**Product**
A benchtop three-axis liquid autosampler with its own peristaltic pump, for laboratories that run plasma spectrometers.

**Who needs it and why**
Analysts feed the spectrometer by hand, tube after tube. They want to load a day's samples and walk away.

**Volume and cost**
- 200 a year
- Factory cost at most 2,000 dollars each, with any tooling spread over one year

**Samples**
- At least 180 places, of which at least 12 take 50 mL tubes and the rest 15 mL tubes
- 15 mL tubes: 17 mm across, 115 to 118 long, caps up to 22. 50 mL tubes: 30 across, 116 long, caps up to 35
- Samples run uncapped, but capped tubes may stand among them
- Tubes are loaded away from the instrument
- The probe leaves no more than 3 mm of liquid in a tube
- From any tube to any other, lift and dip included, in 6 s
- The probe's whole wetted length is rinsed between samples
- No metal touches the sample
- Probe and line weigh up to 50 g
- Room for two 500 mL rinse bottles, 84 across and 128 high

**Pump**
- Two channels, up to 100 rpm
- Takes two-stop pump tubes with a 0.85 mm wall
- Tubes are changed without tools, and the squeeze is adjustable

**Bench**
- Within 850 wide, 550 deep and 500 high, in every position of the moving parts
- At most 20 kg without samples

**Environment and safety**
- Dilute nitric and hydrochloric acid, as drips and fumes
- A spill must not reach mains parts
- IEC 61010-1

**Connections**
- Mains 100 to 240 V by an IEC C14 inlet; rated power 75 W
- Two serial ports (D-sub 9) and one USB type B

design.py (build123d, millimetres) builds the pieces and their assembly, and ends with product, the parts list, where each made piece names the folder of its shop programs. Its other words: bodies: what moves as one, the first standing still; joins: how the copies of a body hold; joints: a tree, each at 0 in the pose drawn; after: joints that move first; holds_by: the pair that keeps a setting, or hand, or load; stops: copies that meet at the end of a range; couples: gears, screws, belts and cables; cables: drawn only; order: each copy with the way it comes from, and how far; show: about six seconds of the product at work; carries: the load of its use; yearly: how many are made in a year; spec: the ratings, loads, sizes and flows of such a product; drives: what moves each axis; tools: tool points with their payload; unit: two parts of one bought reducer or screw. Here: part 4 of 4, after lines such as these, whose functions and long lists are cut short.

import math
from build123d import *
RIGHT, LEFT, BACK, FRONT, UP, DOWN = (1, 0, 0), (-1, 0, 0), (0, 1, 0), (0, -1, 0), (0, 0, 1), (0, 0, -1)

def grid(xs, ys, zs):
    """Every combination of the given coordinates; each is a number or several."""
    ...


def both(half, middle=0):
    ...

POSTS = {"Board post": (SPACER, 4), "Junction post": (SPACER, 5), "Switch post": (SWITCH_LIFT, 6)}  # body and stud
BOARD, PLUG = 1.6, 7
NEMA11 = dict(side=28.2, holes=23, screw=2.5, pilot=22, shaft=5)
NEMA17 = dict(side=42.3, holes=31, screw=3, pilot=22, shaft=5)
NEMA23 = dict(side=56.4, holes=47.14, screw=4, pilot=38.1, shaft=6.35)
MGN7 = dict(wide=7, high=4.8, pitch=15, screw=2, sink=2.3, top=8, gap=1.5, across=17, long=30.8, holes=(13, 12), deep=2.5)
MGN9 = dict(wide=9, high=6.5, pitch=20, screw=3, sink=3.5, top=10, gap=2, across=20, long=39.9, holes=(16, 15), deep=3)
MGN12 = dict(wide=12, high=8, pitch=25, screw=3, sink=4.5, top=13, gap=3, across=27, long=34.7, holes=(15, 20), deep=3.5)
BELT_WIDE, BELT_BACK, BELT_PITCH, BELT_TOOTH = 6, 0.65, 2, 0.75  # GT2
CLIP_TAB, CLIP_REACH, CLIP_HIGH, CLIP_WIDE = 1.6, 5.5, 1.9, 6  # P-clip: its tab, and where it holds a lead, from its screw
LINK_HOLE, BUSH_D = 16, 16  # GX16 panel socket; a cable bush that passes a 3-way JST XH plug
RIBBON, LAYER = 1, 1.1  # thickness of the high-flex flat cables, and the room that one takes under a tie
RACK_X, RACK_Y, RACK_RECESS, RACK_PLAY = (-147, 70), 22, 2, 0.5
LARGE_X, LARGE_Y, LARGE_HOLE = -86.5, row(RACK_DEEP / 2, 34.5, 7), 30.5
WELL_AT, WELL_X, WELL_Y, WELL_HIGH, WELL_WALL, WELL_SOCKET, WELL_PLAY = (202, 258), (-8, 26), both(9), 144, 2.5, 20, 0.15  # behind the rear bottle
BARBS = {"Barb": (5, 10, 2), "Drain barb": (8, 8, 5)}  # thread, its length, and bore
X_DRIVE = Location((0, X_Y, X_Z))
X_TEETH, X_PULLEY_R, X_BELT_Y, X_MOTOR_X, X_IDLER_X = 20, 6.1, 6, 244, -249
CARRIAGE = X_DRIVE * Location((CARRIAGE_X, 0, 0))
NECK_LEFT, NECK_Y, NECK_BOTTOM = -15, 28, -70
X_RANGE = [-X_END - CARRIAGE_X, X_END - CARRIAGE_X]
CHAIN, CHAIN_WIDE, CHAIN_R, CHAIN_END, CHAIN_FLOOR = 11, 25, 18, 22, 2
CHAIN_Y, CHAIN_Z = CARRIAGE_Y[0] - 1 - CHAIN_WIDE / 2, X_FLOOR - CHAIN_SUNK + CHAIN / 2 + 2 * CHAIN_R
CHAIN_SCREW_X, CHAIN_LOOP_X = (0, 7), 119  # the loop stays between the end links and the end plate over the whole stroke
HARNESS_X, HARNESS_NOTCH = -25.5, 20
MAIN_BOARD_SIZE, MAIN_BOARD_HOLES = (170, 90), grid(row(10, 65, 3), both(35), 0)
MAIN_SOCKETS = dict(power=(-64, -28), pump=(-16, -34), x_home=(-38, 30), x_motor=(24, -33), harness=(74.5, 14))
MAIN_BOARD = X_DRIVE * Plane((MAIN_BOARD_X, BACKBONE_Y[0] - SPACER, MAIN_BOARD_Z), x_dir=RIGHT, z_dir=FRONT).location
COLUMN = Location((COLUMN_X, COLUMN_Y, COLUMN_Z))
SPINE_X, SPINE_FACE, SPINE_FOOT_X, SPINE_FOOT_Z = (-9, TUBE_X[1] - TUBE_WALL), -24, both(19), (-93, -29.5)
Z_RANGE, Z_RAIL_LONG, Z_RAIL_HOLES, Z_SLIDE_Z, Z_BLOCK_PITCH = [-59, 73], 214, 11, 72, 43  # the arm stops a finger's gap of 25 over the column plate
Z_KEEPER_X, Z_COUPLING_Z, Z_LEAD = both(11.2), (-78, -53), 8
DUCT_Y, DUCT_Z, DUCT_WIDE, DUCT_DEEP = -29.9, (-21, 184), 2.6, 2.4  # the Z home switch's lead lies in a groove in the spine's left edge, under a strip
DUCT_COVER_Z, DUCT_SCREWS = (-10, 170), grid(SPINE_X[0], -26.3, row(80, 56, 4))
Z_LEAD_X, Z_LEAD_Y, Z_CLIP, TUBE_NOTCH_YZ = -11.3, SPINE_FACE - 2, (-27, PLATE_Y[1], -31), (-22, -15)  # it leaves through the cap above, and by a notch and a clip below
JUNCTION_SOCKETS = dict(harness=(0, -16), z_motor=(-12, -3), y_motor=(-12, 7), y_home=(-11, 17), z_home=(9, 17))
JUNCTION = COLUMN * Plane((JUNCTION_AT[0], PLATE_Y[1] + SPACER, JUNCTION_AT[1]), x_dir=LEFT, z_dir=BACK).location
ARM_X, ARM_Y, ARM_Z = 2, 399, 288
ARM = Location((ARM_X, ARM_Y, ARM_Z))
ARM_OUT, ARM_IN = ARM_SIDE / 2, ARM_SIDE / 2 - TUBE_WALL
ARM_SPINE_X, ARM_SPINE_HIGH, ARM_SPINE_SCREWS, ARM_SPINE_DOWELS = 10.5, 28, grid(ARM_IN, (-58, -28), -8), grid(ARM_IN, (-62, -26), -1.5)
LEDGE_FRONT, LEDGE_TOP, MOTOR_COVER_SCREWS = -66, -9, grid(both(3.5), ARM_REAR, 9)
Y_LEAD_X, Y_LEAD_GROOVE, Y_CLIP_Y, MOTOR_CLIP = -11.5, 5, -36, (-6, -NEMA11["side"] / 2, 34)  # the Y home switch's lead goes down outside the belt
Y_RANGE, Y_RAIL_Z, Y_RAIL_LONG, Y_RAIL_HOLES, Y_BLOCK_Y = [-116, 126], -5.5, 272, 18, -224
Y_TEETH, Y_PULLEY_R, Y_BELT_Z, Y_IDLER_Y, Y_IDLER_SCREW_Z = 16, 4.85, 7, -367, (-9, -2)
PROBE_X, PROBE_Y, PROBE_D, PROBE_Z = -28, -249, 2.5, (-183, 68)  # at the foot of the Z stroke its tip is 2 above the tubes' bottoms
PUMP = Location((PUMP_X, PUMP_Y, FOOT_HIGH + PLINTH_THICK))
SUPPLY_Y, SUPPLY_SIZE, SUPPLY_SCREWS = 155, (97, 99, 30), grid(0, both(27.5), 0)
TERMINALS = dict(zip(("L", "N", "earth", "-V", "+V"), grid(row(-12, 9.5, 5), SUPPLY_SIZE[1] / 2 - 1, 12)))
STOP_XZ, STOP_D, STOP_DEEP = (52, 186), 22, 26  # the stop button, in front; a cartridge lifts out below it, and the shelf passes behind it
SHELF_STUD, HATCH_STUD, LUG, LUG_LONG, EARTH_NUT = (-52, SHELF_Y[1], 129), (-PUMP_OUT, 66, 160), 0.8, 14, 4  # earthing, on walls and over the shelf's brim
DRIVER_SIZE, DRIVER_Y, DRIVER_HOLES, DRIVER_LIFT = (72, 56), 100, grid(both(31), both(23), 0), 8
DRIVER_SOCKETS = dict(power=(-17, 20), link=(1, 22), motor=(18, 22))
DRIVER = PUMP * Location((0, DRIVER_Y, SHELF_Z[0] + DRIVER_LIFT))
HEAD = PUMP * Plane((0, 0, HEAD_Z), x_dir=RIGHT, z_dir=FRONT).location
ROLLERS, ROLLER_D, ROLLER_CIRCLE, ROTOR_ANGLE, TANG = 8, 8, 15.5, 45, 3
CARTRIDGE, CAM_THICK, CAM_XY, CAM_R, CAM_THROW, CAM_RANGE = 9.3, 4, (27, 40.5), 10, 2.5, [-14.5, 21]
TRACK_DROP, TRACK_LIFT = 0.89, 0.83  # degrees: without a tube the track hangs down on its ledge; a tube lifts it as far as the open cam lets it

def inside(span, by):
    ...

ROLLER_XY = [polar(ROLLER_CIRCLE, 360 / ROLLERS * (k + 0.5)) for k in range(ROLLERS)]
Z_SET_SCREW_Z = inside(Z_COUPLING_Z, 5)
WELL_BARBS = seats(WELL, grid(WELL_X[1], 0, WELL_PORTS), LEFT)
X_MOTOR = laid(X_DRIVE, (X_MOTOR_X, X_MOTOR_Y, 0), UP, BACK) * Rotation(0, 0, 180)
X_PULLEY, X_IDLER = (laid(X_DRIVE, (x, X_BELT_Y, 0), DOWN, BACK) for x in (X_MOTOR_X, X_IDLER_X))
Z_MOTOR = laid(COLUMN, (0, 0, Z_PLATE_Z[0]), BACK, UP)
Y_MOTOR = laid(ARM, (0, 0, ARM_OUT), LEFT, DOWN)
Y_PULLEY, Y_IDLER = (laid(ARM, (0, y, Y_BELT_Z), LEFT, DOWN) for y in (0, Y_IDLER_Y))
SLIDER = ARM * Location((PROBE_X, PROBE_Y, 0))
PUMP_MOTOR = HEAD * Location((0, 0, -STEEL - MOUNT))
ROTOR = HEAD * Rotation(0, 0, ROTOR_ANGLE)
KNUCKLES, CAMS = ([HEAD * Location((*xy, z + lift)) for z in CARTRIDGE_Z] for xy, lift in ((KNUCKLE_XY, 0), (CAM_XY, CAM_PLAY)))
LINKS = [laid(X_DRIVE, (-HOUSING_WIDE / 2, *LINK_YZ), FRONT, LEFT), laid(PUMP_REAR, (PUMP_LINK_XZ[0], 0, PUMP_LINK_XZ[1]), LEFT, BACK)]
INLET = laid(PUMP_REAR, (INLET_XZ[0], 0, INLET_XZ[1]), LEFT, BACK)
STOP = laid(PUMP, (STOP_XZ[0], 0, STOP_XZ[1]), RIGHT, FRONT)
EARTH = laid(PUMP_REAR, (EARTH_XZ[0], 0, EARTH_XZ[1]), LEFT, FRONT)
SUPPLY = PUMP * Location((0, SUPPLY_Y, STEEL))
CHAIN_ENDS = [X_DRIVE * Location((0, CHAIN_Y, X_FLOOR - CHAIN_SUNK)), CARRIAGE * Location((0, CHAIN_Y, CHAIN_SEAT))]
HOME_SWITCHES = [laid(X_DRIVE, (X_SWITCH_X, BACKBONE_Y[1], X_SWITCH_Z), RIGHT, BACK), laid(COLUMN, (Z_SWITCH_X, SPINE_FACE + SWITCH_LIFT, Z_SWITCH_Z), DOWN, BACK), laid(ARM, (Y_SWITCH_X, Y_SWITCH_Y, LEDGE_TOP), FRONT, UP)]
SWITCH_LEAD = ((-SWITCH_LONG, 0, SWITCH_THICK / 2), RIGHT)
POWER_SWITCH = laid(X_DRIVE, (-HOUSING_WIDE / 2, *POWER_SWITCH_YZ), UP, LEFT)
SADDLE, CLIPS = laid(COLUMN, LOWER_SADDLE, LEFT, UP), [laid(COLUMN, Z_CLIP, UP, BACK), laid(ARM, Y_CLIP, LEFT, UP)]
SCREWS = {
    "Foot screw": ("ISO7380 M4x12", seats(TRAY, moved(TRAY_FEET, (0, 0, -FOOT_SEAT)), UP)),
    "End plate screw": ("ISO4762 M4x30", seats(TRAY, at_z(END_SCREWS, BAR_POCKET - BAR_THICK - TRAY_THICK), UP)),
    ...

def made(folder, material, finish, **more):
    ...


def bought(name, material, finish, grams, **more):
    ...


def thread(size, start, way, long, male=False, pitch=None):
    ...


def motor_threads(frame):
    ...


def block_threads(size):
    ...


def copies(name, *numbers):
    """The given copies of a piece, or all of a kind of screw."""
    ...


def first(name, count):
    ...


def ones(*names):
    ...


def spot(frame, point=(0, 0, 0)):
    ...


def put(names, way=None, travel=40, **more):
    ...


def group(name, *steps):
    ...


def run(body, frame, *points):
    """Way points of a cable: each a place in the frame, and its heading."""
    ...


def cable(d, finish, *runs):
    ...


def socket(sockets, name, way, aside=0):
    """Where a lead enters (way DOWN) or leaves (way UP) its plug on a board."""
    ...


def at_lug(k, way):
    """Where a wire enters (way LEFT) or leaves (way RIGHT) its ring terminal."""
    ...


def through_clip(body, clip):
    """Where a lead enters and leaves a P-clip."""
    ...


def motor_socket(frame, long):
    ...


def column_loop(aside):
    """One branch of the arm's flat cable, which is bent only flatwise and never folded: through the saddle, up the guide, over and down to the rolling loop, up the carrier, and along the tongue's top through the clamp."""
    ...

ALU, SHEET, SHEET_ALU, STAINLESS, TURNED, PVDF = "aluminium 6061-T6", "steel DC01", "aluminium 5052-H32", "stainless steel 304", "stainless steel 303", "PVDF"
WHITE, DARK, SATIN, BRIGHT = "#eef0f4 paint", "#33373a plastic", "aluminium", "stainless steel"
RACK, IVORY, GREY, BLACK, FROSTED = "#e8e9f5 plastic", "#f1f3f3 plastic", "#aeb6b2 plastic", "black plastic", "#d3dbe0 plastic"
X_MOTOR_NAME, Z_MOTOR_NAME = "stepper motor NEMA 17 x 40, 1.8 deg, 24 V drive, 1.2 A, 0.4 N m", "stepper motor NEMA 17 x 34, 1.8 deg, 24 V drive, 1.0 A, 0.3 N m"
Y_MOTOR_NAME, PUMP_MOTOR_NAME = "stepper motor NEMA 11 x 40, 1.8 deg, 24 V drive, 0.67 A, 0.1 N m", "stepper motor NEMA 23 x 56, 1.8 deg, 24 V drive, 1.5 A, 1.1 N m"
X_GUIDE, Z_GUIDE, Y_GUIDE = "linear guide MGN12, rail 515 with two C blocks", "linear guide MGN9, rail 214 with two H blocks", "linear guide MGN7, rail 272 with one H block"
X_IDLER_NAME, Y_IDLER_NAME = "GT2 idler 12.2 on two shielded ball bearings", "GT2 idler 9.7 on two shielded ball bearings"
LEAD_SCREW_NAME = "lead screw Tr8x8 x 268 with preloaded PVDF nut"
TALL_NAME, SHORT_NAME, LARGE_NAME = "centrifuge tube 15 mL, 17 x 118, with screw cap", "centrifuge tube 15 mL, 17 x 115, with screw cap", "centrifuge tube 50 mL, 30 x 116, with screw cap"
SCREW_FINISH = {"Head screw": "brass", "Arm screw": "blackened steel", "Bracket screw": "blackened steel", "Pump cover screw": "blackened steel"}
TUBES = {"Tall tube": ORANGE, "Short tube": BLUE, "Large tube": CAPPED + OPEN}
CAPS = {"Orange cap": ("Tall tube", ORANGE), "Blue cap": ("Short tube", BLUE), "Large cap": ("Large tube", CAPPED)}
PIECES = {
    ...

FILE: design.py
    "Drain pipe": made("drain_pipe", STAINLESS, WHITE),
    "Pump mount": made("pump_mount", ALU, SATIN),
    "Pump coupling": made("pump_coupling", TURNED, BRIGHT),
    "Head adapter": made("head_adapter", PVDF, IVORY),
    "Head rear plate": made("head_rear_plate", "PVC", GREY),
    "Head front plate": made("head_front_plate", "PVC", GREY),
    "Head spacer": made("head_spacer", TURNED, BRIGHT),
    "Head bush": made("head_bush", TURNED, BRIGHT),
    "Latch rod": made("latch_rod", TURNED, BRIGHT),
    "Pump rotor": made("pump_rotor", TURNED, BRIGHT),
    "Roller": made("roller", PVDF, IVORY),
    "Cartridge": made("cartridge", PVDF, IVORY),
    "Track": made("track", PVDF, IVORY),
    "Cam": made("cam", PVDF, IVORY),
    "Cam pin": made("cam_pin", TURNED, BRIGHT),
    "Main board": made("main_board", "FR4", "green"),
    "Junction board": made("junction_board", "FR4", "green"),
    "Driver board": made("driver_board", "FR4", "green"),

    "X motor": bought(X_MOTOR_NAME, "steel", "black paint", 215, threads=motor_threads(NEMA17)),
    "X motor rotor": bought(X_MOTOR_NAME, "steel", BRIGHT, 65),
    "Z motor": bought(Z_MOTOR_NAME, "steel", "black paint", 170, threads=motor_threads(NEMA17)),
    "Z motor rotor": bought(Z_MOTOR_NAME, "steel", BRIGHT, 50),
    "Y motor": bought(Y_MOTOR_NAME, "steel", "black paint", 115, threads=motor_threads(NEMA11)),
    "Y motor rotor": bought(Y_MOTOR_NAME, "steel", BRIGHT, 35),
    "Pump motor": bought(PUMP_MOTOR_NAME, "steel", "black paint", 510),
    "Pump motor rotor": bought(PUMP_MOTOR_NAME, "steel", BRIGHT, 190),
    "X rail": bought(X_GUIDE, "stainless steel 420", BRIGHT, 335),
    "X block": bought(X_GUIDE, "stainless steel 420", BRIGHT, 34, threads=block_threads(MGN12)),
    "Z rail": bought(Z_GUIDE, "stainless steel 420", BRIGHT, 81),
    "Z block": bought(Z_GUIDE, "stainless steel 420", BRIGHT, 26, threads=block_threads(MGN9)),
    "Y rail": bought(Y_GUIDE, "stainless steel 420", BRIGHT, 60),
    "Y block": bought(Y_GUIDE, "stainless steel 420", BRIGHT, 15, threads=block_threads(MGN7)),
    "X pulley": bought("GT2 pulley, 20 teeth, bore 5", "aluminium", SATIN, 6, threads=[thread(3, (2.5, 0, -7), RIGHT, 5)]),
    "Y pulley": bought("GT2 pulley, 16 teeth, bore 5", "aluminium", SATIN, 4, threads=[thread(3, (2.5, 0, 7), RIGHT, 4)]),
    "X idler": bought(X_IDLER_NAME, "aluminium", SATIN, 4),
    "X idler core": bought(X_IDLER_NAME, "steel", BRIGHT, 1),
    "Y idler": bought(Y_IDLER_NAME, "aluminium", SATIN, 2),
    "Y idler core": bought(Y_IDLER_NAME, "steel", BRIGHT, 1),
    "X belt": bought("toothed belt GT2 x 6, 1026 long", "rubber CR", "black rubber", 8),
    "Y belt": bought("toothed belt GT2 x 6, 766 long", "rubber CR", "black rubber", 6),
    "Lead screw": bought(LEAD_SCREW_NAME, STAINLESS, BRIGHT, 85),
    "Lead nut": bought(LEAD_SCREW_NAME, PVDF, IVORY, 2),
    "Z coupling": bought("beam coupling 19 x 25, bores 5", "aluminium", SATIN, 15, threads=[thread(4, (2.5, 0, z), RIGHT, 7) for z in Z_SET_SCREW_Z]),
    "Lower bearing outer": {"bought": "BEARING 625"},
    "Lower bearing inner": {"bought": "BEARING 625"},
    "Upper bearing outer": {"bought": "BEARING 685"},
    "Upper bearing inner": {"bought": "BEARING 685"},
    "Head bearing outer": {"bought": "BEARING 698"},
    "Head bearing inner": {"bought": "BEARING 698"},
    "Home switch": bought("slotted optical switch 5 V 15 mA, with lead", "PBT-GF30", BLACK, 3),
    "Chain end": bought("drag chain 7 x 20 R18 with split crossbars, end link with strain relief", "PA6", BLACK, 4),
    "Tie saddle": bought("screw-on cable tie saddle M3, with tie 2.5", "PA6", BLACK, 0.4),
    **{name: bought("cable tie 2.5", "PA6", BLACK, 0.1) for name in ("Cable tie", "Loop tie")},
    "Lead clip": bought("P-clip M3 for a 2 mm lead", "PA6", BLACK, 0.2),
    "Motor clip": bought("self-adhesive clip 8 x 10 for a 2 mm lead", "PA6", BLACK, 0.2),
    "Cable bush": bought("grommet bush 13 for a hole of 16", "TPE", "black rubber", 0.5),
    "Buffer": bought("rubber buffer bush 7 x 4.5, bonded on a steel sleeve", "rubber NBR", "black rubber", 0.6),  # its screw clamps the sleeve; drawn as one ring
    "End pad": {"bought": "FOOT 10x3"},
    "Foot": bought("rubber foot 20 x 5 with steel washer", "rubber NBR", "black rubber", 3),
    "Probe": bought("sample probe 2.5 x 251 with stop collar, bore 1, PFA on carbon fibre", "PTFE", "#8b8794 plastic", 2),
    **{name: bought(f"hose barb M{size} x {long} for {bore + 1} mm tube", "PP", FROSTED, bore / 5, threads=[thread(size, (0, 0, 0), DOWN, long, male=True)])  # sealed with PTFE tape
       for name, (size, long, bore) in BARBS.items()},
    "Rack pin": {"bought": "ISO2338 4x24", "finish": BRIGHT},
    "Tray dowel": {"bought": "ISO2338 4x20"},
    **{name: {"bought": "ISO2338 3x10"} for name in ("Neck dowel", "Root dowel", "Spine dowel")},
    "Roller pin": {"bought": "ISO2338 3x22"},
    "Keeper pin": {"bought": "ISO2338 2.5x8"},
    "Cam washer": bought("curved spring washer 5.3 x 10 x 0.2, 1.2 high, 29 N/mm", "stainless spring steel 301", BRIGHT, 0.1, flexible=True),
    **{name: bought(f"hexagon spacer M3 x {high}, with stud {stud} long", "brass", "brass", round(high / 6, 1), threads=[thread(3, (0, 0, 0), DOWN, stud, male=True), thread(3, (0, 0, high), DOWN, 4.5)])
       for name, (high, stud) in POSTS.items()},
    "Shelf post": {"bought": f"STANDOFF M3x{DRIVER_LIFT}"},
    "Chassis nut": {"bought": "CLINCH M3"},
    "Shelf nut": {"bought": "CLINCH M3"},
    "Floor nut": {"bought": "CLINCH M4"},
    "Earth stud": {"bought": "STUD M4x15"},
    "Bonding stud": {"bought": "STUD M4x8"},
    "Earth nut": bought("nut M4 with captive toothed washer", "steel", "zinc steel", 1, threads=[thread(4, (0, 0, 0), UP, EARTH_NUT)]),  # drawn as one
    "Earth washer": bought("serrated lock washer M4, DIN 6798 A", "steel", "zinc steel", 0.1),  # drawn flat
    "Earth lug": bought("ring terminal M4 for 1.5 mm2", "copper", "tin", 0.6),
    "Supply": bought("enclosed power supply 100-240 V to 24 V 3.2 A 75 W", "aluminium", SATIN, 250, threads=[thread(3, p, UP, 3.5) for p in SUPPLY_SCREWS]),
    "Mains inlet": bought("mains inlet IEC C14 250 V with fuse 2 A and switch", "PA6 V0", BLACK, 35),
    "Inlet boot": bought("insulating boot for a fused and switched IEC inlet", "rubber EPDM", "black rubber", 14),
    "Corner seal": bought("bead of neutral-cure silicone sealant", "silicone", "white rubber", 0.2),
    "Power switch": {"bought": "SWITCH rocker"},
    "Stop button": bought("stop button 22 mm, latching, IP65, with break contact for 24 V DC 5 A", "PBT-GF30", "#c02020 plastic", 40, threads=[thread(STOP_D, (0, 0, 0), DOWN, 10, True, 1.5)]),
    "Stop nut": bought("panel nut M22 x 1.5", "brass", "nickel", 6, threads=[thread(STOP_D, (0, 0, 0), UP, 3, pitch=1.5)]),
    "Link socket": bought("panel socket GX16, 8 pins, keyed, 5 A", "zinc", "nickel", 9, threads=[thread(LINK_HOLE, (0, 0, 0), DOWN, 8, True, 1), thread(15, (0, 0, 7), DOWN, 5, True, 1)]),
    "Socket nut": bought("panel nut M16 x 1", "brass", "nickel", 3, threads=[thread(LINK_HOLE, (0, 0, 0), UP, 3, pitch=1)]),
    "Link plug": bought("cable plug GX16, 8 pins, keyed, 5 A", "zinc", "nickel", 14, threads=[thread(15, (0, 0, 2), UP, 5, pitch=1)]),
    "Tall tube": bought(TALL_NAME, "PP", "clear", 5, prop=True),
    "Orange cap": bought(TALL_NAME, "HDPE", "#f8500a plastic", 1.3, prop=True),
    "Short tube": bought(SHORT_NAME, "PP", "clear", 5, prop=True),
    "Blue cap": bought(SHORT_NAME, "HDPE", "#2a66e8 plastic", 1.3, prop=True),
    "Large tube": bought(LARGE_NAME, "PP", "clear", 10, prop=True),
    "Large cap": bought(LARGE_NAME, "HDPE", "#1aaeee plastic", 3, prop=True),
    "Bottle": bought("wide-mouth bottle 500 mL", "HDPE", FROSTED, 45, prop=True),
    **{name: {"bought": code, "finish": SCREW_FINISH.get(name, BRIGHT)} for name, (code, _) in SCREWS.items()},
}

BODIES = {
    "frame": ["Tray-1"],
    "x pulley": ones("X motor rotor", "X pulley", "Pulley set screw"),
    "x idler": ["X idler-1"],
    "column": [
        *ones("X carriage", "Belt block", "Belt plate", "X flag", "Chain bracket", "Column plate", "Junction board", "Column spine", "Z rail", "Z bearing block", "Lower bearing outer", "Upper bearing outer",
              "Z motor plate", "Z motor", "Cable guide", "Tie saddle", "Saddle screw", "Loop tie", "Lead cover", "Lead clip", "Clip screw", "Column tube", "Column cap", "Carriage cover"),
        *first("X block", 4), *first("Neck dowel", 2), *first("Buffer", 2), *first("Buffer screw", 2), "Cable tie-2", "Chain end-2", *copies("Chain screw", 3, 4),
        "Home switch-2", *first("Switch post", 2), *copies("Switch screw", 3, 4), *first("Junction post", 4), *copies("Board screw", 7, 8, 9, 10),
        *(c for name in ("X block screw", "Belt block screw", "Belt plate screw", "Flag screw", "Chain bracket screw", "Neck screw", "Spine screw", "Z drive screw", "Z rail screw", "Z motor screw",
                         "Bearing keeper", "Guide screw", "Lead cover screw", "Tube screw", "Cap screw", "Carriage cover screw") for c in copies(name))],
    "lead screw": [*ones("Z motor rotor", "Z coupling", "Z spacer", "Lead screw", "Lower bearing inner", "Upper bearing inner"), *copies("Z set screw")],
    "arm": [
        *ones("Z carriage", "Lead nut", "Cable carrier", "Cable tie", "Cable clamp", "Arm bracket", "Root block", "Arm spine", "Y rail", "Y motor", "Motor clip", "Idler block", "Y idler core", "Y belt",
              "Arm shell", "Arm cap", "Motor cover"),
        *first("Z block", 2), *first("Root dowel", 2), *first("Spine dowel", 2), "Idler screw-2", "Lead clip-2", "Clip screw-2", "Home switch-3", *copies("Switch screw", 5, 6),
        *copies("Buffer", 3, 4), *copies("Buffer screw", 3, 4),
        *(c for name in ("Z block screw", "Nut screw", "Carrier screw", "Root screw", "Cable clamp screw", "Bracket screw", "Bracket fixing", "Arm spine screw", "Y rail screw", "Y tension screw",
                         "Y motor screw", "Arm screw", "Arm cap screw", "Motor cover screw") for c in copies(name))],
    "y pulley": ["Y motor rotor-1", "Y pulley-1", "Pulley set screw-2"],
    "y idler": ["Y idler-1"],
    "slider": [*ones("Y block", "Slider", "Y flag", "Probe gland", "Probe"), *copies("Slider screw")],
    "pump rotor": [*ones("Pump motor rotor", "Pump coupling", "Coupling set screw", "Pump rotor"), *first("Head bearing inner", 2), *first("Roller", ROLLERS), *first("Roller pin", ROLLERS)],  # each roller also turns on its pin
    **{f"{name.lower()} {k}": [f"{name}-{k}"] for name in ("Cam", "Track") for k in (1, 2)},
}

RACK_SHELF_COPIES = [[f"Rack floor-{k + 1}", *copies("Rack plate", 2 * k + 1, 2 * k + 2)] for k in range(2)]
JOINS = [
    *([plate, wall, "glue"] for k in range(2) for plate in RACK_SHELF_COPIES[k] for wall in copies("Rack wall", 2 * k + 1, 2 * k + 2)),  # solvent cement
    *([c, "Tray-1", "rests"] for c in [*first("Rack wall", 4), *first("Bottle", 2), "Rinse well-1"]),
    *([c, "Tray-1", "press"] for c in first("Rack pin", 4) + first("Tray dowel", 4)),
    *([f"{name}-{k + 1}", f"Rack floor-{1 + (p.position.X > sum(RACK_X) / 2)}", "rests"] for name, places in TUBES.items() for k, p in enumerate(places)),
    *([f"End pad-{k}", f"End plate-{k}", "glue"] for k in (1, 2)),  # self-adhesive
    *([c, f"{seat}-1", "press"] for name, seat in (("Neck dowel", "X carriage"), ("Root dowel", "Z carriage"), ("Spine dowel", "Root block")) for c in first(name, 2)),
    ["Cable bush-1", "Backbone-1", "press"],  # the rubber is drawn as squeezed
    ["Cable tie-1", "Cable carrier-1", "tie"],
    *([c, "Cable guide-1", "tie"] for c in ("Cable tie-2", "Loop tie-1")),
    ["Motor clip-1", "Y motor-1", "glue"],  # self-adhesive
    ["Power switch-1", "Port panel-1", "snap"],
    ["Upper bearing outer-1", "Column cap-1", "press"],
    *(["Pump shelf-1", c, "weld"] for c in ones("Pump cover", "Pump side")),  # spot welds
    ["Drain pipe-1", "Pump shelf-1", "weld"],  # TIG, all round, with 309 filler
    *([c, "Pump shelf-1", "glue"] for c in first("Corner seal", 4)),
    ["Inlet boot-1", "Mains inlet-1", "press"],
    *([c, "Pump chassis-1", "press"] for c in [*first("Chassis nut", 14), *first("Floor nut", 4), "Earth stud-1"]),
    *([c, "Pump shelf-1", "press"] for c in [*first("Shelf nut", 4), *first("Shelf post", 4), "Bonding stud-1"]),
    ["Bonding stud-2", "Pump hatch-1", "press"],
    *([c, "Head rear plate-1", "press"] for c in ["Head bearing outer-1", *first("Head spacer", 2)]),
    *([c, "Head front plate-1", "press"] for c in ["Head bearing outer-2", *first("Head bush", 2)]),
    *([c, "Pump rotor-1", "press"] for c in first("Roller pin", ROLLERS) + first("Head bearing inner", 2)),
    *([f"{pin}-{k}", f"Cartridge-{k}", "press"] for pin in ("Cam pin", "Keeper pin") for k in (1, 2)),
]

ORDER = [
    put("Tray-1"),
    put(first("Foot", 4), DOWN), put(copies("Foot screw"), DOWN), put(first("Rack pin", 4), UP), put(first("Tray dowel", 4), UP),
    put("Chain end-1", UP), put(first("Chain screw", 2), UP),
    put(first("End plate", 2), UP), put(first("Clamp bar", 2), DOWN), put(copies("End plate screw"), DOWN), put("End pad-1", RIGHT), put("End pad-2", LEFT),
    group("x motor",
          put(ones("X motor", "X motor rotor")), put("X motor plate-1", BACK), put(copies("X motor screw"), BACK), put("X pulley-1", BACK), put("Pulley set screw-1", DOWN, 10)),
    group("x carriage",
          put("X carriage-1"), put(first("Neck dowel", 2), BACK), put("Chain bracket-1", FRONT), put(copies("Chain bracket screw"), BACK),
          put("Chain end-2", UP, 15), put(copies("Chain screw", 3, 4), UP, 15), put("X flag-1", FRONT), put(copies("Flag screw"), FRONT)),
    group("x axis",
          put("Backbone-1"), put("Cable bush-1", FRONT), put(first("X rail", 2), BACK), put(copies("X rail screw"), BACK),
          put("Home switch-1", BACK), put(first("Switch screw", 2), BACK),
          put(ones("X idler", "X idler core"), BACK), put("Idler screw-1", BACK),
          put("@x motor", FRONT), put(copies("X tension screw"), FRONT),
          put("X belt-1", in_place="threaded"), put("Belt block-1", BACK), put("Belt plate-1", BACK), put(copies("Belt plate screw"), UP, 10),
          put(copies("X block", 1, 3), LEFT, 290), put(copies("X block", 2, 4), RIGHT, 290),
          put("@x carriage", BACK), put(copies("X block screw"), BACK), put(copies("Belt block screw"), BACK)),
    put("@x axis", path=[[0, -3, 0], [0, 0, 180]]), put(copies("Backbone screw"), FRONT),
    put(first("Board post", 6), FRONT), put("Main board-1", FRONT), put(first("Board screw", 6), FRONT),
    group("port panel", put("Port panel-1"), put("Power switch-1", LEFT), put("Link socket-1", LEFT), put("Socket nut-1", RIGHT)),
    put("@port panel", LEFT), put(copies("Port panel screw"), LEFT),
    put(ones("Lower panel", "Upper panel"), BACK), put(copies("Panel screw"), BACK),

    group("z motor",
          put(ones("Z motor", "Z motor rotor")), put("Z motor plate-1", UP), put(copies("Z motor screw"), UP), put("Tie saddle-1", UP), put("Saddle screw-1", UP),
          put("Z coupling-1", UP), put("Z set screw-1", RIGHT, 10)),
    group("z carriage", put("Z carriage-1"), put(first("Root dowel", 2), FRONT), put("Cable carrier-1", DOWN), put(copies("Carrier screw"), DOWN)),
    group("column",
          put("Column spine-1"), put("Z rail-1", BACK), put(copies("Z rail screw"), BACK), put("Z block-1", UP, 160), put("Z block-2", UP, 120),
          put(first("Buffer", 2), BACK), put(first("Buffer screw", 2), BACK), put(first("Switch post", 2), BACK), put("Home switch-2", BACK), put(copies("Switch screw", 3, 4), BACK),
          put("Lead cover-1", LEFT), put(copies("Lead cover screw"), LEFT),  # over the switch's lead
          put("@z motor", BACK), put("Z bearing block-1", BACK), put(copies("Z drive screw"), FRONT),
          put("Z spacer-1", UP), put(ones("Lower bearing outer", "Lower bearing inner"), UP), put(copies("Bearing keeper"), UP),
          put("@z carriage", BACK), put(copies("Z block screw"), BACK, 50),
          put(ones("Lead screw", "Lead nut"), UP, 280), put(copies("Nut screw"), UP), put("Z set screw-2", RIGHT, 10),
          put("Cable guide-1", BACK), put(copies("Guide screw"), BACK), put("Column plate-1", FRONT), put(copies("Spine screw"), FRONT),
          put("Lead clip-1", BACK), put("Clip screw-1", BACK), put(first("Junction post", 4), BACK), put("Junction board-1", BACK), put(copies("Board screw", 7, 8, 9, 10), BACK)),
    put("@column", BACK), put(copies("Neck screw"), BACK),

    group("y motor", put(ones("Y motor", "Y motor rotor")), put("Y pulley-1", DOWN), put("Pulley set screw-2", LEFT, 10), put("Motor clip-1", FRONT)),
    group("root", put("Root block-1"), put(first("Spine dowel", 2), RIGHT)),
    group("arm",
          put("Arm spine-1"), put("Y rail-1", LEFT), put(copies("Y rail screw"), LEFT), put("Y block-1", FRONT, 170),
          put(copies("Buffer", 3, 4), LEFT), put(copies("Buffer screw", 3, 4), LEFT),
          put("Idler block-1", LEFT), put(copies("Y tension screw"), RIGHT), put(ones("Y idler", "Y idler core"), UP), put("Idler screw-2", UP),
          put("@root", LEFT), put(copies("Arm spine screw"), RIGHT), put("Home switch-3", UP), put(copies("Switch screw", 5, 6), UP),
          put("Lead clip-2", UP), put("Clip screw-2", UP), put("@y motor", UP), put(copies("Y motor screw"), DOWN),
          put("Y belt-1", in_place="threaded"), put("Slider-1", DOWN), put("Y flag-1", LEFT), put(copies("Slider screw"), LEFT),
          put("Arm shell-1", FRONT, 365), put(copies("Arm screw"), RIGHT), put("Arm cap-1", FRONT), put(copies("Arm cap screw"), LEFT),
          put("Arm bracket-1", RIGHT), put(copies("Bracket screw") + copies("Bracket fixing"), RIGHT)),
    put("@arm", FRONT, 100), put(copies("Root screw"), BACK),
    # The arm's flat cable is laid, tied, clamped and plugged while the column is open; the tube's slot then slides down over tongue and cable
    *(put(c, in_place="tied") for c in ("Cable tie-2", "Loop tie-1", "Cable tie-1")), put("Cable clamp-1", BACK), put(copies("Cable clamp screw"), UP, 50),
    group("column cap", put("Column cap-1"), put(ones("Upper bearing outer", "Upper bearing inner"), DOWN)),
    put("Column tube-1", UP, 240), put("@column cap", UP), put(copies("Cap screw"), UP), put(copies("Tube screw"), RIGHT),
    put("Carriage cover-1", BACK, 70), put(first("Carriage cover screw", 2), LEFT), put(copies("Carriage cover screw", 3, 4), RIGHT),
    put("Motor cover-1", UP, 60), put(copies("Motor cover screw"), BACK),
    put("Housing cover-1", FRONT, 90), put("Housing screw-1", LEFT), put(copies("Housing screw", 2, 3), RIGHT),
    group("rinse well", put("Rinse well-1"), put(ones("Barb", "Drain barb"), RIGHT)),
    put("@rinse well", UP),

    group("pump drive",
          put(ones("Pump motor", "Pump motor rotor")), put("Pump coupling-1", FRONT), put("Coupling set screw-1", Vector(spot(ROTOR, RIGHT)) - ROTOR.position, 10),
          put("Pump mount-1", FRONT), put(copies("Pump motor screw"), BACK)),
    group("pump cover",
          put("Pump shelf-1"), put(first("Shelf nut", 2), RIGHT, 10), put(copies("Shelf nut", 3, 4), LEFT, 10), put(first("Shelf post", 4), DOWN), put("Bonding stud-1", BACK),
          put("Drain pipe-1", DOWN), put("Pump cover-1", UP, 150), put("Pump side-1", LEFT), put(first("Corner seal", 4), in_place="poured")),
    group("pump hatch", put("Pump hatch-1"), put("Bonding stud-2", LEFT), *(put(c, RIGHT, 15) for c in ("Earth washer-3", "Earth lug-6", "Earth nut-4"))),
    group("rotor",
          put("Pump rotor-1"), *(put(f"Roller-{k + 1}", (Vector(spot(ROTOR, (*xy, 0))) - ROTOR.position).normalized(), 15) for k, xy in enumerate(ROLLER_XY)), put(first("Roller pin", ROLLERS), FRONT)),
    *(group(f"cartridge {k}", put(f"Cartridge-{k}"), put(f"Track-{k}", BACK), put(f"Keeper pin-{k}", LEFT), *(put(f"{name}-{k}", BACK) for name in ("Cam", "Cam washer", "Cam pin"))) for k in (1, 2)),
    group("head front", put("Head front plate-1"), put(["Head bearing outer-2", "Head bearing inner-2"], BACK), put(first("Head bush", 2), BACK)),
    group("pump head",
          put("Head rear plate-1"), put(ones("Head bearing outer", "Head bearing inner"), FRONT), put("@rotor", FRONT), put([*first("Head spacer", 2), "Latch rod-1"], FRONT),
          put("@cartridge 1", FRONT), put("@cartridge 2", FRONT),  # in use they are unlatched and lifted out of the closed head
          put("@head front", FRONT)),

    group("pump box",
          put("Pump chassis-1"), put(first("Chassis nut", 6), RIGHT, 10), put(copies("Chassis nut", *range(7, 13)), LEFT, 10), put(copies("Chassis nut", 13, 14), FRONT, 10),
          put(first("Floor nut", 4), UP), put("Earth stud-1", BACK), *(put(c, FRONT, 20) for c in ("Earth washer-1", "Earth lug-1", "Earth nut-1", "Earth lug-2", "Earth lug-3", "Earth nut-2")),
          put("@pump drive", BACK), put("Head adapter-1", FRONT), put(copies("Adapter screw"), FRONT),
          put("Supply-1", UP), put(copies("Supply screw"), DOWN), put("Mains inlet-1", BACK), put(copies("Inlet screw"), BACK), put("Inlet boot-1", FRONT, 25),
          put("Link socket-2", BACK), put("Socket nut-2", FRONT, 15),
          put("Stop button-1", FRONT), put("Stop nut-1", BACK),
          put("Plinth-1", DOWN), put(copies("Foot", 5, 6, 7, 8), DOWN), put(copies("Plinth screw"), DOWN, 50),
          put("@pump cover", UP, 245), put(first("Pump cover screw", 6), LEFT), put(copies("Pump cover screw", *range(7, 13)), RIGHT),
          put("Driver board-1", UP, 100), put(copies("Board screw", 11, 12, 13, 14), UP), *(put(c, FRONT) for c in ("Earth washer-2", "Earth lug-4", "Earth lug-5", "Earth nut-3")),
          put("@pump hatch", UP, 90), put(first("Hatch screw", 2), LEFT), put(copies("Hatch screw", 3, 4), RIGHT),
          put("@pump head", FRONT), put(copies("Head screw"), FRONT, 50)),
    put("@pump box", LEFT, 60), put("Link plug-1", LEFT), put("Link plug-2", BACK, 10),

    *(step for k in range(2) for step in (
        group(f"rack {k + 1}",
              put(f"Rack wall-{2 * k + 2}"), put(RACK_SHELF_COPIES[k], FRONT), put(f"Rack wall-{2 * k + 1}", FRONT),
              put([f"{name}-{n + 1}" for name, places in TUBES.items() for n, p in enumerate(places) if (p.position.X > sum(RACK_X) / 2) == k], UP, 80),
              put([f"{name}-{n + 1}" for name, (_, places) in CAPS.items() for n, p in enumerate(places) if (p.position.X > sum(RACK_X) / 2) == k], UP, 15)),
        put(f"@rack {k + 1}", path=[[0, 0, 15], [0, -300, 0]]))),
    put(first("Bottle", 2), UP),
    put("Probe-1", UP, 195), put("Probe gland-1", UP, 90),
]

CHAIN_RUN = (run("frame", CHAIN_ENDS[0], ((CHAIN_END / 2, 0, CHAIN / 2), RIGHT), ((CHAIN_LOOP_X, 0, CHAIN / 2), RIGHT), ((CHAIN_LOOP_X + CHAIN_R, 0, CHAIN / 2 + CHAIN_R), UP),
                 ((CHAIN_LOOP_X, 0, CHAIN / 2 + 2 * CHAIN_R), LEFT))
             + run("column", CHAIN_ENDS[1], ((CHAIN_END / 2, 0, CHAIN / 2), LEFT)))
BROWN, BLUE_CORE, GREEN, RED, DARK_CORE, SHEATH = (f"{colour} plastic" for colour in ("#6b4423", "#2050c0", "#4c9a2a", "#c02020", "black", "grey"))

CABLES = [
    # Mains: live, neutral, and earth by way of the stud; all three drop out of the boot's mouth
    *(cable(2.4, core, run("frame", INLET, ((x, -15, -22), DOWN), ((x, -24, -31), FRONT)), run("frame", SUPPLY, (TERMINALS[name], FRONT))) for name, x, core in (("L", 7, BROWN), ("N", -7, BLUE_CORE))),
    cable(2.4, GREEN, run("frame", INLET, ((0, 4, -22), DOWN), ((0, -6, -32), FRONT), ((0, -27, -32), FRONT), ((0, -38, -18), UP), ((-15, -38, -3), LEFT)), at_lug(0, LEFT)),
    cable(2.4, GREEN, at_lug(1, RIGHT), run("frame", EARTH, ((-28, 3, 18), UP), ((-8, 11, 33), RIGHT)), run("frame", SUPPLY, (TERMINALS["earth"], FRONT))),
    # Cover and hatch are earthed by wires with slack enough to lift them off
    cable(2.4, GREEN, at_lug(2, RIGHT), run("frame", PUMP, ((0, 254, 150), UP), ((-26, 230, 186), (-1, -1, 0)), ((-52, 205, 155), DOWN)), at_lug(3, LEFT)),
    cable(2.4, GREEN, at_lug(4, RIGHT), run("frame", PUMP, ((-27, 193, 127), (0, -1, -0.2)), ((-36, 165, 150), (-0.3, -0.2, 1)), ((-52, 138, 192), (-0.3, -1, 0)), ((-72, 100, 161), (-0.2, -1, -0.1))), at_lug(5, LEFT)),
    # 24 V to the driver board, its positive side by way of the stop button, and from there to the pump motor and the link socket
    cable(2, DARK_CORE, run("frame", SUPPLY, (TERMINALS["-V"], BACK), ((TERMINALS["-V"][0], 66, 30), UP)),
          run("frame", DRIVER, ((-19, 120, 10), UP), ((-19, 96, 34), FRONT), ((-19, 36, 27), (0, -1, -0.4)), socket(DRIVER_SOCKETS, "power", DOWN, -2))),
    cable(2, RED, run("frame", SUPPLY, (TERMINALS["+V"], BACK), ((TERMINALS["+V"][0], 66, 30), UP)),
          run("frame", DRIVER, ((-15, 120, 10), UP), ((-15, 96, 34), FRONT), ((-10, 40, 60), (0.35, -1, 0.25)), ((30, -20, 68), (0.5, -1, 0))), run("frame", STOP, ((0, 4, -STOP_DEEP), UP))),
    cable(2, RED, run("frame", STOP, ((0, -4, -STOP_DEEP), DOWN)),
          run("frame", DRIVER, ((38, -38, 58), (-0.6, 1, -0.2)), ((0, -4, 48), (-1, 0.9, -0.7)), socket(DRIVER_SOCKETS, "power", DOWN, 2))),
    cable(4, SHEATH, run("frame", DRIVER, socket(DRIVER_SOCKETS, "motor", UP), ((18, 5, 25), FRONT), ((12, -66, 24), FRONT), ((8, -85, 5), DOWN), ((4, -66, -14), BACK), ((0, -36.6, -14), BACK)), run("frame", PUMP_MOTOR, motor_socket(NEMA23, 56))),
    cable(5, SHEATH, run("frame", DRIVER, socket(DRIVER_SOCKETS, "link", UP), ((3, 50, 40), BACK), ((16, 95, 38), BACK), ((30, 128, 0), DOWN), ((36, 128, -45), DOWN)), run("frame", LINKS[1], ((0, 0, -12), UP))),
    cable(6, "black rubber", run("frame", LINKS[1], ((0, 0, 35), UP), ((4, -6, 85), (0.2, -0.4, 1)), ((45, -40, 125), RIGHT), ((85, -36, 88), DOWN)), run("frame", LINKS[0], ((0, 0, 60), DOWN), ((0, 0, 35), DOWN))),
    # In the sampler: +24 V through the rocker switch, 0 V, and the pump's signals
    cable(2, RED, run("frame", LINKS[0], ((3, 0, -12), DOWN)), run("frame", X_DRIVE, ((-240, -36, -52), UP), ((-240, -36, 23), UP)), run("frame", POWER_SWITCH, ((-3.5, 0, -17), UP))),
    cable(2, RED, run("frame", POWER_SWITCH, ((3.5, 0, -17), DOWN)), run("frame", X_DRIVE, ((-232, -42, 22), DOWN), ((-246, -40, -8), DOWN)), run("frame", MAIN_BOARD, socket(MAIN_SOCKETS, "power", DOWN, -2))),
    cable(2, DARK_CORE, run("frame", LINKS[0], ((0, 2.5, -12), DOWN)), run("frame", X_DRIVE, ((-244, -40, -48), UP)), run("frame", MAIN_BOARD, socket(MAIN_SOCKETS, "power", DOWN, 2))),
    cable(3, SHEATH, run("frame", LINKS[0], ((0, -2.5, -12), DOWN)), run("frame", X_DRIVE, ((-222, -34, -72), RIGHT), ((-200, -38, -52), UP)), run("frame", MAIN_BOARD, socket(MAIN_SOCKETS, "pump", DOWN))),
    # X motor, and X home switch, whose lead comes through the backbone and over the board's top edge
    cable(4, SHEATH, run("frame", MAIN_BOARD, socket(MAIN_SOCKETS, "x_motor", UP)), run("frame", X_DRIVE, ((-138, -42, -33), RIGHT), ((120, -44, -30), RIGHT)), run("frame", X_MOTOR, motor_socket(NEMA17, 40))),
    cable(2, SHEATH, run("frame", MAIN_BOARD, socket(MAIN_SOCKETS, "x_home", UP)),
          run("frame", X_DRIVE, ((-224, -29, 43), UP), ((-231, -21, 51), (-1, 1, 0)), ((-239, -13, 51), (-1, 1, 0)), ((-247, -8, 42), DOWN), ((-248, -8, -8), DOWN), ((-247, -3.4, -14.6), (0.2, 1, -0.35))),
          run("frame", HOME_SWITCHES[0], SWITCH_LEAD)),
    # The drag chain, and the flat 12-core harness, 15 wide, which is pressed in through its split crossbars, clipped in both end links, and folded into the column plate's notch
    cable(CHAIN, BLACK, CHAIN_RUN),
    cable(RIBBON, SHEATH, run("frame", MAIN_BOARD, ((MAIN_BOARD_SIZE[0] / 2 - 3.5, MAIN_SOCKETS["harness"][1], BOARD + 4), RIGHT)), run("frame", X_DRIVE, ((-80, -24, -6), DOWN), ((-80, -24, -76), DOWN), ((-62, -20, CHAIN_Z - 2 * CHAIN_R), RIGHT)),
          run("frame", CHAIN_ENDS[0], ((-CHAIN_END / 2 - 5, 0, CHAIN / 2), RIGHT)), CHAIN_RUN,
          run("column", CARRIAGE, ((HARNESS_X + 8, CHAIN_Y, CHAIN_Z), LEFT), ((HARNESS_X, CHAIN_Y + 8, CHAIN_Z), BACK), ((HARNESS_X, NECK_Y + 15, CHAIN_Z), BACK)),
          run("column", JUNCTION, ((8, -37, 30), BACK), socket(JUNCTION_SOCKETS, "harness", DOWN))),
    # Z motor and Z home switch
    cable(4, SHEATH, run("column", JUNCTION, socket(JUNCTION_SOCKETS, "z_motor", UP), ((-12, -19, 25), FRONT), ((-12, -46, 26), FRONT)), run("column", Z_MOTOR, motor_socket(NEMA17, 34))),
    cable(2, SHEATH, run("column", JUNCTION, socket(JUNCTION_SOCKETS, "z_home", UP), ((0, 26, 19), (-1, 1, 0)), ((-13, 34, 6), DOWN)), through_clip("column", CLIPS[0]),
          run("column", COLUMN, ((-15, DUCT_Y, -22.5), (1, 0, 0.8)), *((p, UP) for p in grid(SPINE_X[0] + DUCT_DEEP / 2, DUCT_Y, inside(DUCT_COVER_Z, -1))), ((Z_LEAD_X, DUCT_Y + 0.5, 184), (0, 0.2, 1)),
              ((Z_LEAD_X, Z_LEAD_Y, 195.5), UP), ((-6.3, -21.5, 202.2), (10, 9, 0)), ((1.5, -14.5, 202.2), (10, 9, 0))),
          run("column", HOME_SWITCHES[1], SWITCH_LEAD)),
    # One flat 7-core cable rolls in the column; at its ends it is split into a pair for each coil of the Y motor, and three cores for the Y home switch
    *(cable(RIBBON, SHEATH, run("column", JUNCTION, socket(JUNCTION_SOCKETS, "y_motor", UP, x)), column_loop(aside), run("arm", Y_MOTOR, ((x, 17.5, -31), DOWN))) for x, aside in ((-2, 2.5), (2, 0.5))),
    cable(RIBBON, SHEATH, run("column", JUNCTION, socket(JUNCTION_SOCKETS, "y_home", UP), ((-20, 6, 36), (-1, -1, 0.6))), column_loop(-2),
          run("arm", ARM, ((-10, 16.5, 54), UP), ((-10, 12.5, 58), FRONT), ((-7, -12, 58), FRONT), ((-7, -16, 54), DOWN), *(((MOTOR_CLIP[0], MOTOR_CLIP[1] - CLIP_HIGH, z), DOWN) for z in both(5, MOTOR_CLIP[2])[::-1]),
              ((Y_LEAD_X, -19.5, ARM_OUT), DOWN), ((Y_LEAD_X, -19.5, -3), DOWN), ((Y_LEAD_X, -23.6, LEDGE_TOP + CLIP_HIGH), FRONT)),
          through_clip("arm", CLIPS[1]), run("arm", HOME_SWITCHES[2], SWITCH_LEAD)),
]

CLEAR_OF_CAPS, DIPPED = 67, -57


def over(x, y):
    """The X and Y travel that brings the probe over a place on the tray."""
    return {"x": x - ARM_X - PROBE_X, "y": y - ARM_Y - PROBE_Y}


product = {
    "name": "Three-axis liquid autosampler with peristaltic pump",
    "yearly": 200,
    "pieces": PIECES,
    "bodies": BODIES,
    "joins": JOINS,
    "joints": [
        {"name": "x", "type": "slide", "on": "frame", "moves": "column", "at": spot(CARRIAGE), "axis": RIGHT, "range": X_RANGE, "after": {"z": CLEAR_OF_CAPS}},
        {"name": "z", "type": "slide", "on": "column", "moves": "arm", "at": spot(COLUMN, (0, SPINE_FACE, Z_SLIDE_Z)), "axis": UP, "range": Z_RANGE},
        {"name": "y", "type": "slide", "on": "arm", "moves": "slider", "at": spot(ARM, (ARM_SPINE_X, Y_BLOCK_Y, Y_RAIL_Z)), "axis": BACK, "range": Y_RANGE, "after": {"z": CLEAR_OF_CAPS}},
        {"name": "pump", "type": "hinge", "on": "frame", "moves": "pump rotor", "at": spot(HEAD), "axis": BACK},
        {"name": "x pulley", "type": "hinge", "on": "frame", "moves": "x pulley", "at": spot(X_PULLEY), "axis": BACK},
        {"name": "x idler", "type": "hinge", "on": "frame", "moves": "x idler", "at": spot(X_IDLER), "axis": BACK},
        {"name": "lead screw", "type": "hinge", "on": "column", "moves": "lead screw", "at": spot(COLUMN), "axis": UP},
        {"name": "y pulley", "type": "hinge", "on": "arm", "moves": "y pulley", "at": spot(Y_PULLEY), "axis": UP},
        {"name": "y idler", "type": "hinge", "on": "arm", "moves": "y idler", "at": spot(Y_IDLER), "axis": UP},
        *({"name": f"cam {k}", "type": "hinge", "on": "frame", "moves": f"cam {k}", "at": spot(cam), "axis": FRONT, "range": CAM_RANGE, "holds_by": [f"Cam washer-{k}", f"Cam-{k}"]} for k, cam in enumerate(CAMS, 1)),
        # The pump tube lifts each track against its cam
        *({"name": f"track {k}", "type": "hinge", "on": "frame", "moves": f"track {k}", "at": spot(knuckle), "axis": FRONT, "range": [0, TRACK_DROP + TRACK_LIFT], "after": {f"cam {k}": CAM_RANGE[1]}, "holds_by": "load"}
          for k, knuckle in enumerate(KNUCKLES, 1)),
    ],
    "stops": [
        {"joint": joint, "at": at, "between": [moving, stop]}
        for joint, span, movers, stops in (
            ("x", X_RANGE, copies("X carriage", 1, 1), first("End pad", 2)), ("z", Z_RANGE, first("Z block", 2), first("Buffer", 2)), ("y", Y_RANGE, copies("Y block", 1, 1), copies("Buffer", 3, 4)),
            *((f"cam {k}", CAM_RANGE, copies("Cam", k, k), copies("Cartridge", k, k)) for k in (1, 2)),
            *((f"track {k}", (0, TRACK_DROP + TRACK_LIFT), copies("Track", k, k), (f"Cartridge-{k}", f"Cam-{k}")) for k in (1, 2)))
        for at, moving, stop in zip(span, movers, stops)],
    # Each belt is an open length whose ends meet in the slide's clamp; it is drawn as a closed loop that stands still
    "couples": [
        {"follows": "x pulley", "drive": "x", "ratio": 360 / (X_TEETH * BELT_PITCH), "between": ["X pulley-1", "Belt block-1"], "belt": "X belt-1"},
        {"follows": "x idler", "drive": "x pulley", "between": ["X idler-1", "X pulley-1"], "belt": "X belt-1"},
        {"follows": "lead screw", "drive": "z", "ratio": -360 / Z_LEAD, "between": ["Lead screw-1", "Lead nut-1"], "unit": True},
        {"follows": "y pulley", "drive": "y", "ratio": -360 / (Y_TEETH * BELT_PITCH), "between": ["Y pulley-1", "Slider-1"], "belt": "Y belt-1"},
        {"follows": "y idler", "drive": "y pulley", "between": ["Y idler-1", "Y pulley-1"], "belt": "Y belt-1"},
    ],
    # In microsteps a stepper gives 0.71 of its holding torque: that is peak, and rated is what is left at full speed.
    # The lead screw passes two thirds, and the Z driver is set to half current. A stall at the arm's tip, 22 N m, loads each Z block with 500 N of the 2550 that it bears.
    "drives": [
        {"joint": "x", "by": ones("X motor", "X motor rotor"), "rated": 32, "peak": 44, "speed": 250},
        {"joint": "z", "by": ones("Z motor", "Z motor rotor"), "rated": 42, "peak": 55, "speed": 100},
        {"joint": "y", "by": ones("Y motor", "Y motor rotor"), "rated": 10, "peak": 14, "speed": 200},
        {"joint": "pump", "by": ones("Pump motor", "Pump motor rotor"), "rated": 0.7, "peak": 0.78, "speed": 600},
    ],
    "tools": [{"on": "Probe-1", "at": spot(SLIDER, (0, 0, PROBE_Z[0])), "payload_kg": 0.05}],
    "carries": [{"on": first("Rack floor", 2), "newtons": 43}],
    # Rails: mains 100-240 V, 2 A fuse and switch in the inlet, to the supply. 24 V, 3.2 A, from the supply by the stop button to the driver board, and by the link
    #   cable, the rocker switch and a 3 A fuse to the main board. 5 V, 0.5 A, from its step-down module; 3.3 V, 0.1 A, from a regulator on the 5 V.
    # X motor, 1.2 A: DRV8825 A1, 4 cores. Z motor, 0.5 A: A2. Y motor, 0.67 A: A3; both by the 12-core harness and the junction board.
    # Pump motor, 1.5 A: DRV8825 on the driver board, 4 cores; step, direction and run come from the controller by the link cable, and a fault line goes back.
    # Home switches X, Z, Y, 5 V and 15 mA each: inputs PB12, PB13, PB14, each behind 4k7 and 10 nF, 3 cores each; Z and Y by the harness, where 0 V lies between them and the coils.
    # There is no brake, encoder or fan. The stop button breaks the 24 V behind the supply, which cuts all drives. The rocker switch cuts the sampler's drives and drops the run line, which turns the pump's driver off; the inlet's switch cuts all.
    "cables": CABLES,
    "order": ORDER,
    "show": [
        {"move": {"z": CLEAR_OF_CAPS}, "seconds": 0.5},
        {"move": over(RACK_X[0] + LARGE_X, RACK_Y + LARGE_Y[5]), "seconds": 0.9},
        {"move": {"z": DIPPED}, "seconds": 1.3},
        {"move": {"pump": 360}, "seconds": 0.6, "steady": True},
        {"move": {"z": CLEAR_OF_CAPS}, "seconds": 1.3},
        {"move": over(*WELL_AT), "seconds": 1.8},
        {"move": {"z": DIPPED, "pump": 1080}, "seconds": 1.3},
    ],
    # Probe, pump tubes and rinse well are joined by the user's tubing, which is not fitted
    "spec": {"grams": 16000, "volts": 230, "watts": 75, "flows": [
        {"of": "water", "bar": 0.5, "in": spot(SLIDER, (0, 0, PROBE_Z[0] + 1)), "out": spot(SLIDER, (0, 0, PROBE_Z[1] - 1)), "bore": 0.8},
        {"of": "water", "bar": 0, "in": spot(WELL_BARBS[0], (0, 0, 10)), "out": spot(WELL_BARBS[1], (0, 0, 10)), "bore": 1.6}]},
}
